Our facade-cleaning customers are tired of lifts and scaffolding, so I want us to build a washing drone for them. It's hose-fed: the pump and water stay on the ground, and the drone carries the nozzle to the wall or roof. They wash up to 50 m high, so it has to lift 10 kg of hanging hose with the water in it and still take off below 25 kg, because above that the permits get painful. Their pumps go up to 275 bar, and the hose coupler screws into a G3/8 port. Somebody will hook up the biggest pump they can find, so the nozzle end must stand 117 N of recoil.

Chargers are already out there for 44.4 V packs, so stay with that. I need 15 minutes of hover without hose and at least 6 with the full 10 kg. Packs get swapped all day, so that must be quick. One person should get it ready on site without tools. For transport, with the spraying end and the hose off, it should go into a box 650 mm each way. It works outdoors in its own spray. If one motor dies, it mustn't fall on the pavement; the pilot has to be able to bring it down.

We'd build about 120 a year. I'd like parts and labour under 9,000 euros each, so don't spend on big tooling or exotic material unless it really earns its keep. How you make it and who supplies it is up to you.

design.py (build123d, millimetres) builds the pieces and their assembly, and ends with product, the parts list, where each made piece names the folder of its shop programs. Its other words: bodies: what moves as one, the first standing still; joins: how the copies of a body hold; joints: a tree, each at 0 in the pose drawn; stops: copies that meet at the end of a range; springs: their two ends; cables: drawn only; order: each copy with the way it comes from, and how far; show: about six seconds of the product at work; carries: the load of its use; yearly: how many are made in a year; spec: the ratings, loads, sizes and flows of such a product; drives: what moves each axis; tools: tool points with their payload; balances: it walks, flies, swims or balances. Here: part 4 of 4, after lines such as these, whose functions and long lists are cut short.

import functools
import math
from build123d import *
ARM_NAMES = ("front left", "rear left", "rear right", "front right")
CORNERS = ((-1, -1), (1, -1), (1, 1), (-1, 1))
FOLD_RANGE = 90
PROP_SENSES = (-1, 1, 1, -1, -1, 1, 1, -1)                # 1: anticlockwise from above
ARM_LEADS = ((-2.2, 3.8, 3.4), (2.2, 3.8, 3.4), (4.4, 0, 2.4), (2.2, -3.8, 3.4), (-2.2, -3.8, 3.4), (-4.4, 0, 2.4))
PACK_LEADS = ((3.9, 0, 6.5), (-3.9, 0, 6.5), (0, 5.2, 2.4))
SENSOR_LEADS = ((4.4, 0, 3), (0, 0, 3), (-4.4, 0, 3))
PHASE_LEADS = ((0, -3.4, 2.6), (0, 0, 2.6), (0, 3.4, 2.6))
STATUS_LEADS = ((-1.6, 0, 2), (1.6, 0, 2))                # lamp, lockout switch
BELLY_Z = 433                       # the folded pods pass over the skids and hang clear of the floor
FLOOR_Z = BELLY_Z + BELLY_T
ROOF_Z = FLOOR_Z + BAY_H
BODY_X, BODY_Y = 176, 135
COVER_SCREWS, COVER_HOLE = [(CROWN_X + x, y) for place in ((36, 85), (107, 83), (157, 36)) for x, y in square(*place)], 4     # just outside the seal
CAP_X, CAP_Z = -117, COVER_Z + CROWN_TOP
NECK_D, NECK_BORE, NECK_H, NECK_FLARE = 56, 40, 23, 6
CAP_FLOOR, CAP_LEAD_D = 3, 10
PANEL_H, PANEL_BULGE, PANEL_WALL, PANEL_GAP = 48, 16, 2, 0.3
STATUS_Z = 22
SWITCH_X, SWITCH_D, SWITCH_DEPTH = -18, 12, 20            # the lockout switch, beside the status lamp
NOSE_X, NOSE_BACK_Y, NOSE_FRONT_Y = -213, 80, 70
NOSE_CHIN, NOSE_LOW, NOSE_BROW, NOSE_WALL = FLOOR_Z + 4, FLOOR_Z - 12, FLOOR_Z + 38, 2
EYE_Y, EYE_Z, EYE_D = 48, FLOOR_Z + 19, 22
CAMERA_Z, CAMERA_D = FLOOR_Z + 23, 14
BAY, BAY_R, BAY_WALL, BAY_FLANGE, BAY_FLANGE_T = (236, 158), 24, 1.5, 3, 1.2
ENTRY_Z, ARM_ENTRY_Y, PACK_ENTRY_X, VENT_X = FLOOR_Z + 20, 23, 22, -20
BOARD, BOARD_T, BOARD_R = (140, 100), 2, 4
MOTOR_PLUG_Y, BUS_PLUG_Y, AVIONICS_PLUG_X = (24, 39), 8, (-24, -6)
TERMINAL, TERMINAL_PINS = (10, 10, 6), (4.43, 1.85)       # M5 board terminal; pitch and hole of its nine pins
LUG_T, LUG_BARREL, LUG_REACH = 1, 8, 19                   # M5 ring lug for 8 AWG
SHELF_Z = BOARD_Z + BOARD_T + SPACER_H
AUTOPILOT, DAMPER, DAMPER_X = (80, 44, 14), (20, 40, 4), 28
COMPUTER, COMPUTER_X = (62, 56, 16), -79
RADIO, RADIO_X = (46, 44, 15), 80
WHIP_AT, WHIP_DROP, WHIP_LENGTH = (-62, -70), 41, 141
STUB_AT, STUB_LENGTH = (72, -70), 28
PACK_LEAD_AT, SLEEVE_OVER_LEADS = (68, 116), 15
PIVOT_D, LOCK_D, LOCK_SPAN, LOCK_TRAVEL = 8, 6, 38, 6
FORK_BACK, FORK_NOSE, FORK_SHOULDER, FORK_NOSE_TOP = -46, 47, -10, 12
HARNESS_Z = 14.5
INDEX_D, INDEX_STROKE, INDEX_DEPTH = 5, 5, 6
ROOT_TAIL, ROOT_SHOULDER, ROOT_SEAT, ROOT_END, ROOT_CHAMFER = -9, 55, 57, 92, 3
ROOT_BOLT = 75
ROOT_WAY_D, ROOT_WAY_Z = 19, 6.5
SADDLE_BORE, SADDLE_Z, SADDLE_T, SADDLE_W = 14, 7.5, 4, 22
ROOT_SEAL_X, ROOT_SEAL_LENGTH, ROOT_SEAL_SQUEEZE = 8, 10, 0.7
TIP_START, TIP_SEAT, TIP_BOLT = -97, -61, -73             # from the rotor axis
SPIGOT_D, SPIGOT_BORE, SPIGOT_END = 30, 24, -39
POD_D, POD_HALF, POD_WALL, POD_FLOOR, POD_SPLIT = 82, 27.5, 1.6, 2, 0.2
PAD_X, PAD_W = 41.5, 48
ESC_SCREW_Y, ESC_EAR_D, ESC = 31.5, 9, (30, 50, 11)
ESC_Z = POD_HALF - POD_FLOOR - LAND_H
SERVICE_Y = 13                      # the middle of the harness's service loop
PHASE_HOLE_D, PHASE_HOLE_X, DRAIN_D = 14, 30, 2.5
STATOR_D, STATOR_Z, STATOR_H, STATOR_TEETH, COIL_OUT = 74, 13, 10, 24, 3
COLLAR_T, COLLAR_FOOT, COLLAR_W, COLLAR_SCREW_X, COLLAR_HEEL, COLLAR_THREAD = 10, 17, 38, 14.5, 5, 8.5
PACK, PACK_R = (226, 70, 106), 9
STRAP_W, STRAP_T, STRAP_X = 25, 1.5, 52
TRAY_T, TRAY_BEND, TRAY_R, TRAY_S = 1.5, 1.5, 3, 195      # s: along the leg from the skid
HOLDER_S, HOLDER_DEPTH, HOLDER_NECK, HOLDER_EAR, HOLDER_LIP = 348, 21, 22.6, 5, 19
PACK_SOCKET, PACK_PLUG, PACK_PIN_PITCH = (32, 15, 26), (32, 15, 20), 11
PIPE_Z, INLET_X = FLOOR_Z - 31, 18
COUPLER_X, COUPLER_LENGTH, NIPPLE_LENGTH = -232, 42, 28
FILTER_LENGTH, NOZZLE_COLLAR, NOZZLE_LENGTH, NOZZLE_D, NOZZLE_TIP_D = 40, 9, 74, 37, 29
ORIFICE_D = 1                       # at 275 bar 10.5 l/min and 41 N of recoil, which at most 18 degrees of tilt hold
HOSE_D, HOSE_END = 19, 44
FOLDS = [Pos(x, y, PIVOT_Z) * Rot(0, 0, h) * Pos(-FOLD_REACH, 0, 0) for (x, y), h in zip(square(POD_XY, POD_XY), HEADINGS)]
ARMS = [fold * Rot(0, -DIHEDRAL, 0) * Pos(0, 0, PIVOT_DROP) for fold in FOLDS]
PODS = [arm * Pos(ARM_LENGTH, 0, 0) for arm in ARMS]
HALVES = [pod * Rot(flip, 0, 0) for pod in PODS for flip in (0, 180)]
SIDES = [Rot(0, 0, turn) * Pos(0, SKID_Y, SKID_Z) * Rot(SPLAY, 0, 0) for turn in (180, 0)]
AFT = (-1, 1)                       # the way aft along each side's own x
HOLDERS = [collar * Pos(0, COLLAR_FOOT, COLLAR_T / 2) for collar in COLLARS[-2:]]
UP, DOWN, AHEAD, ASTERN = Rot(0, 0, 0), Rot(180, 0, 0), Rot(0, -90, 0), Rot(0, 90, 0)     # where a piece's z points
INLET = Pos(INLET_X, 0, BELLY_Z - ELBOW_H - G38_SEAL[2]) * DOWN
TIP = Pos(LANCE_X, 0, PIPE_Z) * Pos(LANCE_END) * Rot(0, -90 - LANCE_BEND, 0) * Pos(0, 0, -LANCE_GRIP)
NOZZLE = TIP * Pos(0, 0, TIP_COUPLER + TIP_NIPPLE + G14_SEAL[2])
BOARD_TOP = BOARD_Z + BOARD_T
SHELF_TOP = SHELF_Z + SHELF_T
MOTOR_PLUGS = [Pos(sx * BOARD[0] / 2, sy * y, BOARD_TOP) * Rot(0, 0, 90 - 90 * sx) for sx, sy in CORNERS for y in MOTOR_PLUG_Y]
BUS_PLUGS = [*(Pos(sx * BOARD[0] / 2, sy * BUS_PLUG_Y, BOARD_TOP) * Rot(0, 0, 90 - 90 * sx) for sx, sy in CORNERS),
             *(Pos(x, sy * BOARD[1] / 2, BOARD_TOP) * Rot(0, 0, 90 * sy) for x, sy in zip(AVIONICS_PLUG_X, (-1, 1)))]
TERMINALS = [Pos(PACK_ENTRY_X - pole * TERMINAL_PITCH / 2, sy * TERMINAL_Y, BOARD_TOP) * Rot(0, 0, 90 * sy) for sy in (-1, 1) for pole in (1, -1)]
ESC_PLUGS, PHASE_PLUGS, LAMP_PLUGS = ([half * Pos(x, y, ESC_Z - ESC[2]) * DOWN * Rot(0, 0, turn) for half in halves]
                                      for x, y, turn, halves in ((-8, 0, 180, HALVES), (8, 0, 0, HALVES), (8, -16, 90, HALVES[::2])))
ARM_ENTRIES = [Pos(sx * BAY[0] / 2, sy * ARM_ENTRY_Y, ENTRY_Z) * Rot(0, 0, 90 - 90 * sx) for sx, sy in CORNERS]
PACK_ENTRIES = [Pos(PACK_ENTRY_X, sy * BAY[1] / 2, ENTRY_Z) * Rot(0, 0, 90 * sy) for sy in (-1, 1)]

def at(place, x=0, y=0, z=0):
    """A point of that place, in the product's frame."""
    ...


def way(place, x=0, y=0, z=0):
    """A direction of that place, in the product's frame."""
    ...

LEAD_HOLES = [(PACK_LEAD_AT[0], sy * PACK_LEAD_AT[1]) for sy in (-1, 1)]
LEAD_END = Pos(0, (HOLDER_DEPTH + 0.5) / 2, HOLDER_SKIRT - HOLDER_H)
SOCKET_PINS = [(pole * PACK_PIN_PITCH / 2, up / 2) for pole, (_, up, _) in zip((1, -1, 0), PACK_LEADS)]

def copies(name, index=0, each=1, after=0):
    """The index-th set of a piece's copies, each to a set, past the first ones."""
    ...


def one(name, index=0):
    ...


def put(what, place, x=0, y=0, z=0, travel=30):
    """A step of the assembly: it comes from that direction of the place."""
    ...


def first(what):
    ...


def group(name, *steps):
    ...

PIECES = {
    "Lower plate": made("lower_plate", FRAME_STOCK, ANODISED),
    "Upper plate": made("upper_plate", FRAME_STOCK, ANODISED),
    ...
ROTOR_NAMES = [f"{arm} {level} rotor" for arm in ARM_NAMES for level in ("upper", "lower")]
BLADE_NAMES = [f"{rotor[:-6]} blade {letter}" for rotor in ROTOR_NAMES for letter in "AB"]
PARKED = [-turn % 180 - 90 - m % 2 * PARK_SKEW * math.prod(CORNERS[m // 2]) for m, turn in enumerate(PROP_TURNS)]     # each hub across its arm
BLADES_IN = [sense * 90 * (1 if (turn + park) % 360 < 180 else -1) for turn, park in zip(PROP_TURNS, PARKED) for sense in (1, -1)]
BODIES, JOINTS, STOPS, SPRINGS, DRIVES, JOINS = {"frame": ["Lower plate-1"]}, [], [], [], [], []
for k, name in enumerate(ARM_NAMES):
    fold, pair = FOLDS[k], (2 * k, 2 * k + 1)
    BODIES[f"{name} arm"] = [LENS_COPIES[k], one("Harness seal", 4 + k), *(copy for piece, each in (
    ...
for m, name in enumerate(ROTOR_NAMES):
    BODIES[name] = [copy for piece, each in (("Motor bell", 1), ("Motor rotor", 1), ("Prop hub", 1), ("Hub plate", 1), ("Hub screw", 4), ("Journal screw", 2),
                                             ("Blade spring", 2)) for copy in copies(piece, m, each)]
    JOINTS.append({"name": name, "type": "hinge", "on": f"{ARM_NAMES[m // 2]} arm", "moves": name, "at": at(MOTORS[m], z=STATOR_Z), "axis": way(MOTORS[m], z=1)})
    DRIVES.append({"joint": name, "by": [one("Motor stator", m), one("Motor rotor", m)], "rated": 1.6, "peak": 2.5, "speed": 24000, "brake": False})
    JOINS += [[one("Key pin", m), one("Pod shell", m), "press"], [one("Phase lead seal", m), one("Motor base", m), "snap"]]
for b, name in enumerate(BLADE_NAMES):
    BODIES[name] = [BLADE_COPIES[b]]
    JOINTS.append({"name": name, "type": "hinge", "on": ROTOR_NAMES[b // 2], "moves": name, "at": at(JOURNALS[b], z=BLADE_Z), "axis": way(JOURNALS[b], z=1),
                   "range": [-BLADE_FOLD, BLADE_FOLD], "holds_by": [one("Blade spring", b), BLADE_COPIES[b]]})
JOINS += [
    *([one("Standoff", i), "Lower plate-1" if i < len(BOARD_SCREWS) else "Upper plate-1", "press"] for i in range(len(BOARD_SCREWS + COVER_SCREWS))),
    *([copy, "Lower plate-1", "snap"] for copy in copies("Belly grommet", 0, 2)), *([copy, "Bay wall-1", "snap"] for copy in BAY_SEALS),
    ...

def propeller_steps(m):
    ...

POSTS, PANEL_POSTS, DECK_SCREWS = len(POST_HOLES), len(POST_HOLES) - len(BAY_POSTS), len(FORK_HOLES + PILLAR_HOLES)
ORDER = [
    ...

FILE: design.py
    group("deck", first("Upper plate-1"), put(copies("Standoff", 0, len(COVER_SCREWS), after=4), UP, z=1)),
    put("@deck", UP, z=1), put(copies("Frame screw", 0, DECK_SCREWS, after=16) + copies("Panel screw", 1, POSTS), UP, z=1), put("Hatch rim-1", UP, z=1),
    group("lid", first("Cover-1"), put("Cap base-1", UP, z=1), put(copies("Panel screw", 0, 3, after=2 * POSTS), UP, z=-1),
          put("Satellite receiver-1", UP, z=1), put("Cap-1", UP, z=1, travel=40), put("Cover gasket-1", UP, z=-1)),
    put("@lid", UP, z=1), put(copies("Cover washer", 0, len(COVER_SCREWS)), UP, z=1), put(copies("Cover screw", 0, len(COVER_SCREWS)), UP, z=1),
    put("Inlet seal-1", UP, z=-1), put(["Hose coupler-1", "Hose nipple-1"], UP, z=-1), put(["Lance coupler-1", "Lance nipple-1"], UP, x=-1), put("Lance-1", UP, x=-1),
    put(["Tip coupler-1", "Tip nipple-1"], TIP, z=1), put("Nozzle seal-1", TIP, z=1), put(["Nozzle body-1", "Nozzle shell-1"], TIP, z=1),
    *(put(one("Battery pack", s), SIDES[s], y=1, travel=40) for s in (0, 1)), {"put": copies("Pack strap", 0, 4), "in_place": "tied"},
    *(step for m in range(8) for step in propeller_steps(m)),
]


# ---------------------------------------------------------------- cables
def via(body, place, point, heading):
    return [body, at(place, *point), way(place, *heading)]


def cable(d, colour, *through):
    return {"d": d, "finish": f"{colour} rubber", "through": list(through)}


OUT, BACK, LEFT, RIGHT, RISE, FALL = (1, 0, 0), (-1, 0, 0), (0, -1, 0), (0, 1, 0), (0, 0, 1), (0, 0, -1)
LAMP_LOOP = (((17, -32, 7), OUT), ((26, -23, 4), RIGHT), ((26, -11, 1), RIGHT), ((37, 0, 0), OUT), ((PAD_X, 0, 0), OUT))
SLACK_LOOP = ((144, ARM_ENTRY_Y, 0, 0), (158, ARM_ENTRY_Y + 14, 1, 90), (142, ARM_ENTRY_Y + 28, 3, 180), (126, ARM_ENTRY_Y + 42, 6, 90))     # x, y, rise, heading


def arm_harness(k):
    """Six leads with plugs at both ends: out of the dry bay, round a slack loop that feeds the fold, through fairlead, saddle and tube,
    and once round a service loop under each controller.

    From the bay to the root they lie in a braided sleeve.
    """
    body, fold, arm, pod = f"{ARM_NAMES[k]} arm", FOLDS[k], ARMS[k], PODS[k]
    sx, sy = CORNERS[k]
    loop = [Pos(sx * x, sy * y, ENTRY_Z + z) * Rot(0, 0, 90 - 90 * sx + sx * sy * turn) for x, y, z, turn in SLACK_LOOP]
    harness = []
    for i, (y, z, d) in enumerate(ARM_LEADS):
        m, (colour, pin, end) = 2 * k + i // 3, (("red", -2.5, -4), ("black", 2.5, 1), ("grey", 3, 5.5))[i % 3]
        start = via("frame", BUS_PLUGS[k], (4, math.copysign(pin, y), 2.2), OUT) if colour == "grey" else via("frame", MOTOR_PLUGS[m], (10, pin, 2.6), OUT)
        half, flip, far, plug = HALVES[m], 1 - 2 * (m % 2), 2 * SERVICE_Y - end, (-ESC[0] / 2, end, ESC_Z - ESC[2] - 2.7)
        service = [((plug[0], flip * y, flip * z), OUT), ((plug[0] + (far - flip * y) / 2, (far + flip * y) / 2, 4), RIGHT), ((plug[0], far, 7), BACK),
                   ((plug[0] + end - SERVICE_Y, SERVICE_Y, plug[2]), LEFT), (plug, OUT)]
        harness.append(cable(d, colour, start, *(via("frame", ARM_ENTRIES[k], (x, y, z), OUT) for x in (-4, 3)), *(via("frame", place, (0, y, z), OUT) for place in loop),
                             *(via("frame", fold, (FORK_BACK + x, y, HARNESS_Z + z), OUT) for x in (-7, 6)),
                             via(body, arm, (ROOT_TAIL, y, SADDLE_Z + z), OUT), *(via(body, arm, (x, y, ROOT_WAY_Z + z), OUT) for x in (ROOT_SEAL_X, ROOT_SHOULDER - 5)),
                             via(body, arm, (ROOT_BOLT, y, 9 + z), OUT), via(body, pod, (TIP_BOLT, 9 + y, z), OUT),
                             *(via(body, pod, (SPIGOT_END + x, y, z), OUT) for x in (-4, 3)), *(via(body, half, *station) for station in service)))
    for m in (2 * k, 2 * k + 1):
        harness += [cable(d, colour, via(body, PHASE_PLUGS[m], (7, -y, 2.7), OUT), via(body, HALVES[m], (PHASE_HOLE_X, y, POD_HALF - 5), RISE),
                          via(body, HALVES[m], (PHASE_HOLE_X, y, POD_HALF + STATOR_Z - COIL_OUT), RISE))
                    for (_, y, d), colour in zip(PHASE_LEADS, ("red", "yellow", "blue"))]
    return harness + [cable(2.4, "white", via(body, LAMP_PLUGS[k], (7, 0, 2.7), OUT), *(via(body, pod, *station) for station in LAMP_LOOP))]


def pack_leads(s):
    """The pack's own leads lie along its top, with slack to pull the plug 12 mm; from the socket, leads climb in a sleeve, and through belly and wall to the board."""
    holder, entry, aft, sy = HOLDERS[s] * LEAD_END, PACK_ENTRIES[s], AFT[s], 2 * s - 1
    (x, y), top, leads = LEAD_HOLES[s], TRAY_S + PACK[2] / 2, []
    for (across, up, d), (pin_x, pin_y), colour, pole in zip(PACK_LEADS, SOCKET_PINS, ("red", "black", "grey"), (1, -1, 0)):
        pin, lane = (-aft * pin_x, pin_y), COLLAR_FOOT + HOLDER_DEPTH / 2 + 8 * (pole + 1)
        across, side = sy * across, 0.85 * sy * across
        end = ([via("frame", TERMINALS[2 * s + (pole < 0)], (LUG_REACH, 0, TERMINAL[2] + LUG_BARREL / 2), BACK)] if pole else
               [via("frame", UP, (PACK_ENTRY_X, sy * AUTOPILOT[1] / 2, PILOT_Z), (0, -sy, 0))])
        leads += [cable(d, colour, via("frame", SIDES[s], (0, lane, top), (aft, 0, 0.8)),
                        *(via("frame", SIDES[s], (aft * (STRAP_X + run), lane, top + 11), (aft, 0, 0)) for run in (-20, 14)),
                        via("frame", holder, (*pin, -PACK_PLUG[2]), RISE)),
                  cable(d, "black", *(via("frame", holder, (*pin, z), RISE) for z in (PACK_SOCKET[2], PACK_SOCKET[2] + HOLDER_LIP)),
                        *(via("frame", UP, (x + up, y + side, z), RISE) for z in (BELLY_Z - 3, FLOOR_Z)),
                        via("frame", UP, (x - 20, y + across, ENTRY_Z + up), BACK), *(via("frame", entry, (out, across, up), BACK) for out in (12, -3)), *end)]
    return [*leads, cable(SLEEVE_OVER_LEADS, "black", via("frame", holder, (0, 0, PACK_SOCKET[2] + HOLDER_LIP), RISE), via("frame", UP, (x, y, BELLY_Z - 3), RISE))]


def inside(d, colour, *stations):
    return cable(d, colour, *(via("frame", UP, point, heading) for point, heading in stations))


def hose():
    """It hangs from the inlet, curls behind the legs and lies round the skids on its way to the pump."""
    r = HOSE_D / 2
    points = [(INLET_X, 0, INLET.position.Z - COUPLER_LENGTH - HOSE_END), (INLET_X, -2, 230), (40, -8, 160), (82, -10, 92), (124, -16, 46), (172, -36, 15),
              (222, -42, r), (256, 8, r), (282, 94, r), (302, 200, r), (290, 272, r), (229, 330, r), (140, 386, r), (0, 428, r), (-148, 390, r), (-256, 318, r),
              (-332, 228, r), (-408, 68, r), (-441, -101, r), (-436, -258, r), (-385, -395, r), (-270, -520, r), (-134, -560, r), (9, -553, r), (149, -498, r),
              (276, -408, r), (377, -282, r), (429, -140, r), (438, -11, r), (408, 92, r), (352, 178, r), (323, 214, r)]
    ends = [(points[0][0], 0, points[0][2] + 50), *points, points[-1]]
    headings = [(b[0] - a[0], b[1] - a[1], 0 if p[2] == r else b[2] - a[2]) for a, p, b in zip(ends, points, ends[2:])]
    return inside(HOSE_D, "#e6dc3c", *zip(points, headings))


PILOT_Z, UNIT_Z, PLUG_Z = SHELF_TOP + DAMPER[2] + 7, SHELF_TOP + 7, BOARD_TOP + 2.2
PLUG_Y, BAY_END, LOW_Z, HIGH_Z = BOARD[1] / 2 + 4, BAY[0] / 2, SHELF_Z - 5, ROOF_Z - 9


def pilot_lead(x, sy):
    """One of the flight controller's two supplies, with the throttle lines of four motors."""
    return inside(3, "grey", ((x, sy * PLUG_Y, PLUG_Z), (0, sy, 0)), ((x, sy * (PLUG_Y + 13), PLUG_Z + 14), RISE), ((x, sy * PLUG_Y, PILOT_Z - 3), (0, -sy, 0)),
                  ((x, sy * AUTOPILOT[1] / 2, PILOT_Z), (0, -sy, 0)))


def sensor_lead(start, y, x, sy):
    """From the nose between the slack loops, through the wall, and round the shelf's edge to the computer."""
    return inside(3, "black", start, *(((-BAY_END + run, y, ENTRY_Z), OUT) for run in (-32, 4)), ((x, sy * 32, LOW_Z), (0, sy, 0)),
                  ((x, sy * 42, SHELF_TOP + 1), RISE), ((x, sy * COMPUTER[1] / 2, UNIT_Z + 4), (0, -sy, 0)))


AVIONICS_CABLES = [
    pilot_lead(AVIONICS_PLUG_X[0], -1), pilot_lead(AVIONICS_PLUG_X[1], 1),
    inside(3, "red", ((AVIONICS_PLUG_X[0], PLUG_Y, PLUG_Z), RIGHT), ((-38, PLUG_Y + 9, LOW_Z + 2), (-1, 0, 1)), ((COMPUTER_X + 22, COMPUTER[1] / 2, UNIT_Z), LEFT)),
    inside(3, "red", ((AVIONICS_PLUG_X[1], -PLUG_Y, PLUG_Z), LEFT), ((4, -PLUG_Y - 13, LOW_Z + 3), (0.6, 0, 1)), ((36, -56, HIGH_Z + 4), (1, 0.3, 0)),
           ((RADIO_X - 16, -RADIO[1] / 2, UNIT_Z), RIGHT)),
    inside(3, "grey", ((COMPUTER_X + COMPUTER[0] / 2, 0, PILOT_Z), OUT), ((-AUTOPILOT[0] / 2, 0, PILOT_Z), OUT)),
    inside(3, "grey", ((AUTOPILOT[0] / 2, 0, PILOT_Z), OUT), ((RADIO_X - RADIO[0] / 2, 0, UNIT_Z + 3), OUT)),
    inside(4, "blue", ((COMPUTER_X + 14, COMPUTER[1] / 2, UNIT_Z + 4), RIGHT), ((-46, 46, PILOT_Z + 8), OUT), ((52, 46, PILOT_Z + 8), OUT),
           ((RADIO_X - 6, RADIO[1] / 2, UNIT_Z + 4), LEFT)),
    inside(3, "black", ((CAP_X, 0, CAP_Z + NECK_H + CAP_FLOOR), FALL), ((CAP_X, 0, CAP_Z - 1), FALL), ((CAP_X + 14, 6, CAP_Z - 12), (1, 0.7, 0)), ((-66, 33, CAP_Z - 14), OUT),
           ((-36, 36, PILOT_Z + 3), (1, -0.3, -0.2)), ((-26, AUTOPILOT[1] / 2, PILOT_Z + 2), LEFT)),
    *(sensor_lead(((NOSE_X + 28, sy * EYE_Y, EYE_Z), OUT), sy * SENSOR_LEADS[0][0], -73, sy) for sy in (-1, 1)),
    sensor_lead(((NOSE_X + NOSE_WALL + 14, 0, CAMERA_Z), OUT), 0, -65, -1),
    inside(2, "white", ((BODY_X + PANEL_BULGE - PANEL_WALL - 5, 0, FLOOR_Z + STATUS_Z), BACK), *(((BAY_END + run, STATUS_LEADS[0][0], ENTRY_Z), BACK) for run in (4, -4)),
           ((84, 26, LOW_Z), (-0.6, 1, 0)), ((66, 39, SHELF_TOP + 2), (-1, 0, 1)), ((34, AUTOPILOT[1] / 2, PILOT_Z), LEFT)),
    inside(2, "yellow", ((BODY_X + PANEL_BULGE - SWITCH_DEPTH, -SWITCH_X, FLOOR_Z + STATUS_Z), BACK), *(((BAY_END + run, STATUS_LEADS[1][0], ENTRY_Z), BACK) for run in (4, -4)),
           ((86.6, 27.5, LOW_Z), (-0.6, 1, 0)), ((66, 42, SHELF_TOP + 2), (-1, 0, 1)), ((30, AUTOPILOT[1] / 2, PILOT_Z), LEFT)),
    inside(2, "brown", ((*WHIP_AT, BELLY_Z + 9), RISE), ((-46, -60, HIGH_Z), (1, 0.2, 0)), ((40, -64, HIGH_Z), OUT), ((RADIO_X - 6, -RADIO[1] / 2, UNIT_Z), RIGHT)),
    inside(2, "brown", ((*STUB_AT, BELLY_Z + 9), RISE), ((78, -52, UNIT_Z - 2), (0.1, 1, 0.3)), ((RADIO_X + 4, -RADIO[1] / 2, UNIT_Z), RIGHT)),
]

SPUN = {name: (-1) ** m * PROP_SENSES[m] * 1800 + PARKED[m] for m, name in enumerate(ROTOR_NAMES)}


def all_arms(joint, value, seconds):
    return {"move": {f"{name} {joint}": value for name in ARM_NAMES}, "seconds": seconds}


product = {
    "name": "Hose-fed washing drone, coaxial X8 multirotor",
    "yearly": 120,
    "pieces": PIECES,
    "bodies": BODIES,
    "joins": JOINS,
    "joints": JOINTS,
    "stops": STOPS,
    "springs": SPRINGS,
    "drives": DRIVES,
    "balances": True,
    # 10 kg hanging, with its water, is 33 m of the 19 mm hose on the floor, or 60 m of a light DN 6 riser (160 g/m), which passes the nozzle's flow. 50 m of the light hose is sold with each drone; the hose drawn is the 19 mm one.
    "tools": [{"on": "Hose nipple-1", "at": at(INLET, z=COUPLER_LENGTH + HOSE_END), "payload_kg": 10}],
    "carries": [{"on": ["Hose nipple-1"], "newtons": 100}],
    #         5 V, twice 1 A: two fused 100 V converters, for the flight controller's two inputs alone; either one keeps it running.
    #         12 V, twice 1 A: two more, one for the radio, one for the computer and through it the nose's sensors.
    # Motors: each has a 40 A fuse on the power board, so that a short costs one rotor of eight, and a 40 A controller in its pod: 14 AWG pair from an XT30 socket,
    #         a PWM throttle pair of its own from the arm's bus socket, three phase leads (26 A peak); all plug into the controller. They run sensorless, with no brake or encoder.
    # Lamps:  12 V pair from the upper controller of each pod. Status lamp, lockout switch, satellite receiver and radio: leads to the flight controller.
    # Range sensors and camera: leads to the computer. Video: the blue Ethernet lead from the computer to the radio. Antennas: coaxial leads to the radio.
    # Wet:    boards and units lie inside the bay wall and the hatch rim, on which the cover seals; every lead enters by a seal, and a membrane vents the room.
    #         Folds and slack loops lie outside it and drain through the lower plate. Each arm is sealed at both ends and drains at its root.
    #         The pack sockets are potted. Motors, controllers and the nose's sensors are sealed units.
    # Stop:   the handset's kill switch ends all eight throttle signals; on the ground the lockout switch blocks them; the two plugs on the legs cut all power. Water is switched at the ground pump.
    "cables": [*(c for k in range(4) for c in arm_harness(k)), *pack_leads(0), *pack_leads(1), *AVIONICS_CABLES, hose()],
    "order": ORDER,
    "show": [{"light": True, "seconds": 0.3},
             {"move": SPUN, "seconds": 2.6, "steady": True},
             {"move": dict(zip(BLADE_NAMES, BLADES_IN)), "seconds": 0.4},
             all_arms("plunger", INDEX_STROKE, 0.2), all_arms("fold.slide", LOCK_TRAVEL, 0.2), all_arms("fold.turn", 45, 0.4), all_arms("fold.slide", 0, 0.1),
             all_arms("fold.turn", FOLD_RANGE, 0.4), all_arms("plunger", 0, 0.2),
             all_arms("plunger", INDEX_STROKE, 0.2), all_arms("fold.turn", 45, 0.4), all_arms("fold.slide", LOCK_TRAVEL, 0.1), all_arms("fold.turn", 0, 0.4),
             all_arms("fold.slide", 0, 0.2), all_arms("plunger", 0, 0.2),
             {"move": dict.fromkeys(BLADE_NAMES, 0), "seconds": 0.4}],
    "spec": {"grams": 13500, "volts": 44.4, "watts": 2000, "run_hours": 0.25, "rpm": 2800, "use": "outdoor, wet",
             "mates": [["Inlet elbow-1", "G3/8"]],
             # the lance is proved at 117 N, the recoil of the largest pump, near three times its own nozzle's
             "loads": [{"in": "Lance-1", "bar": 275}, {"in": "Feed pipe-1", "bar": 275}, {"on": "Nozzle body-1", "newtons": 117, "way": way(TIP, z=-1)}],
             "flows": [{"of": "water", "bar": 275, "in": at(INLET, z=COUPLER_LENGTH + HOSE_END - 3), "out": at(NOZZLE, z=FILTER_LENGTH + NOZZLE_COLLAR + NOZZLE_LENGTH - 6), "bore": ORIFICE_D}]},
}
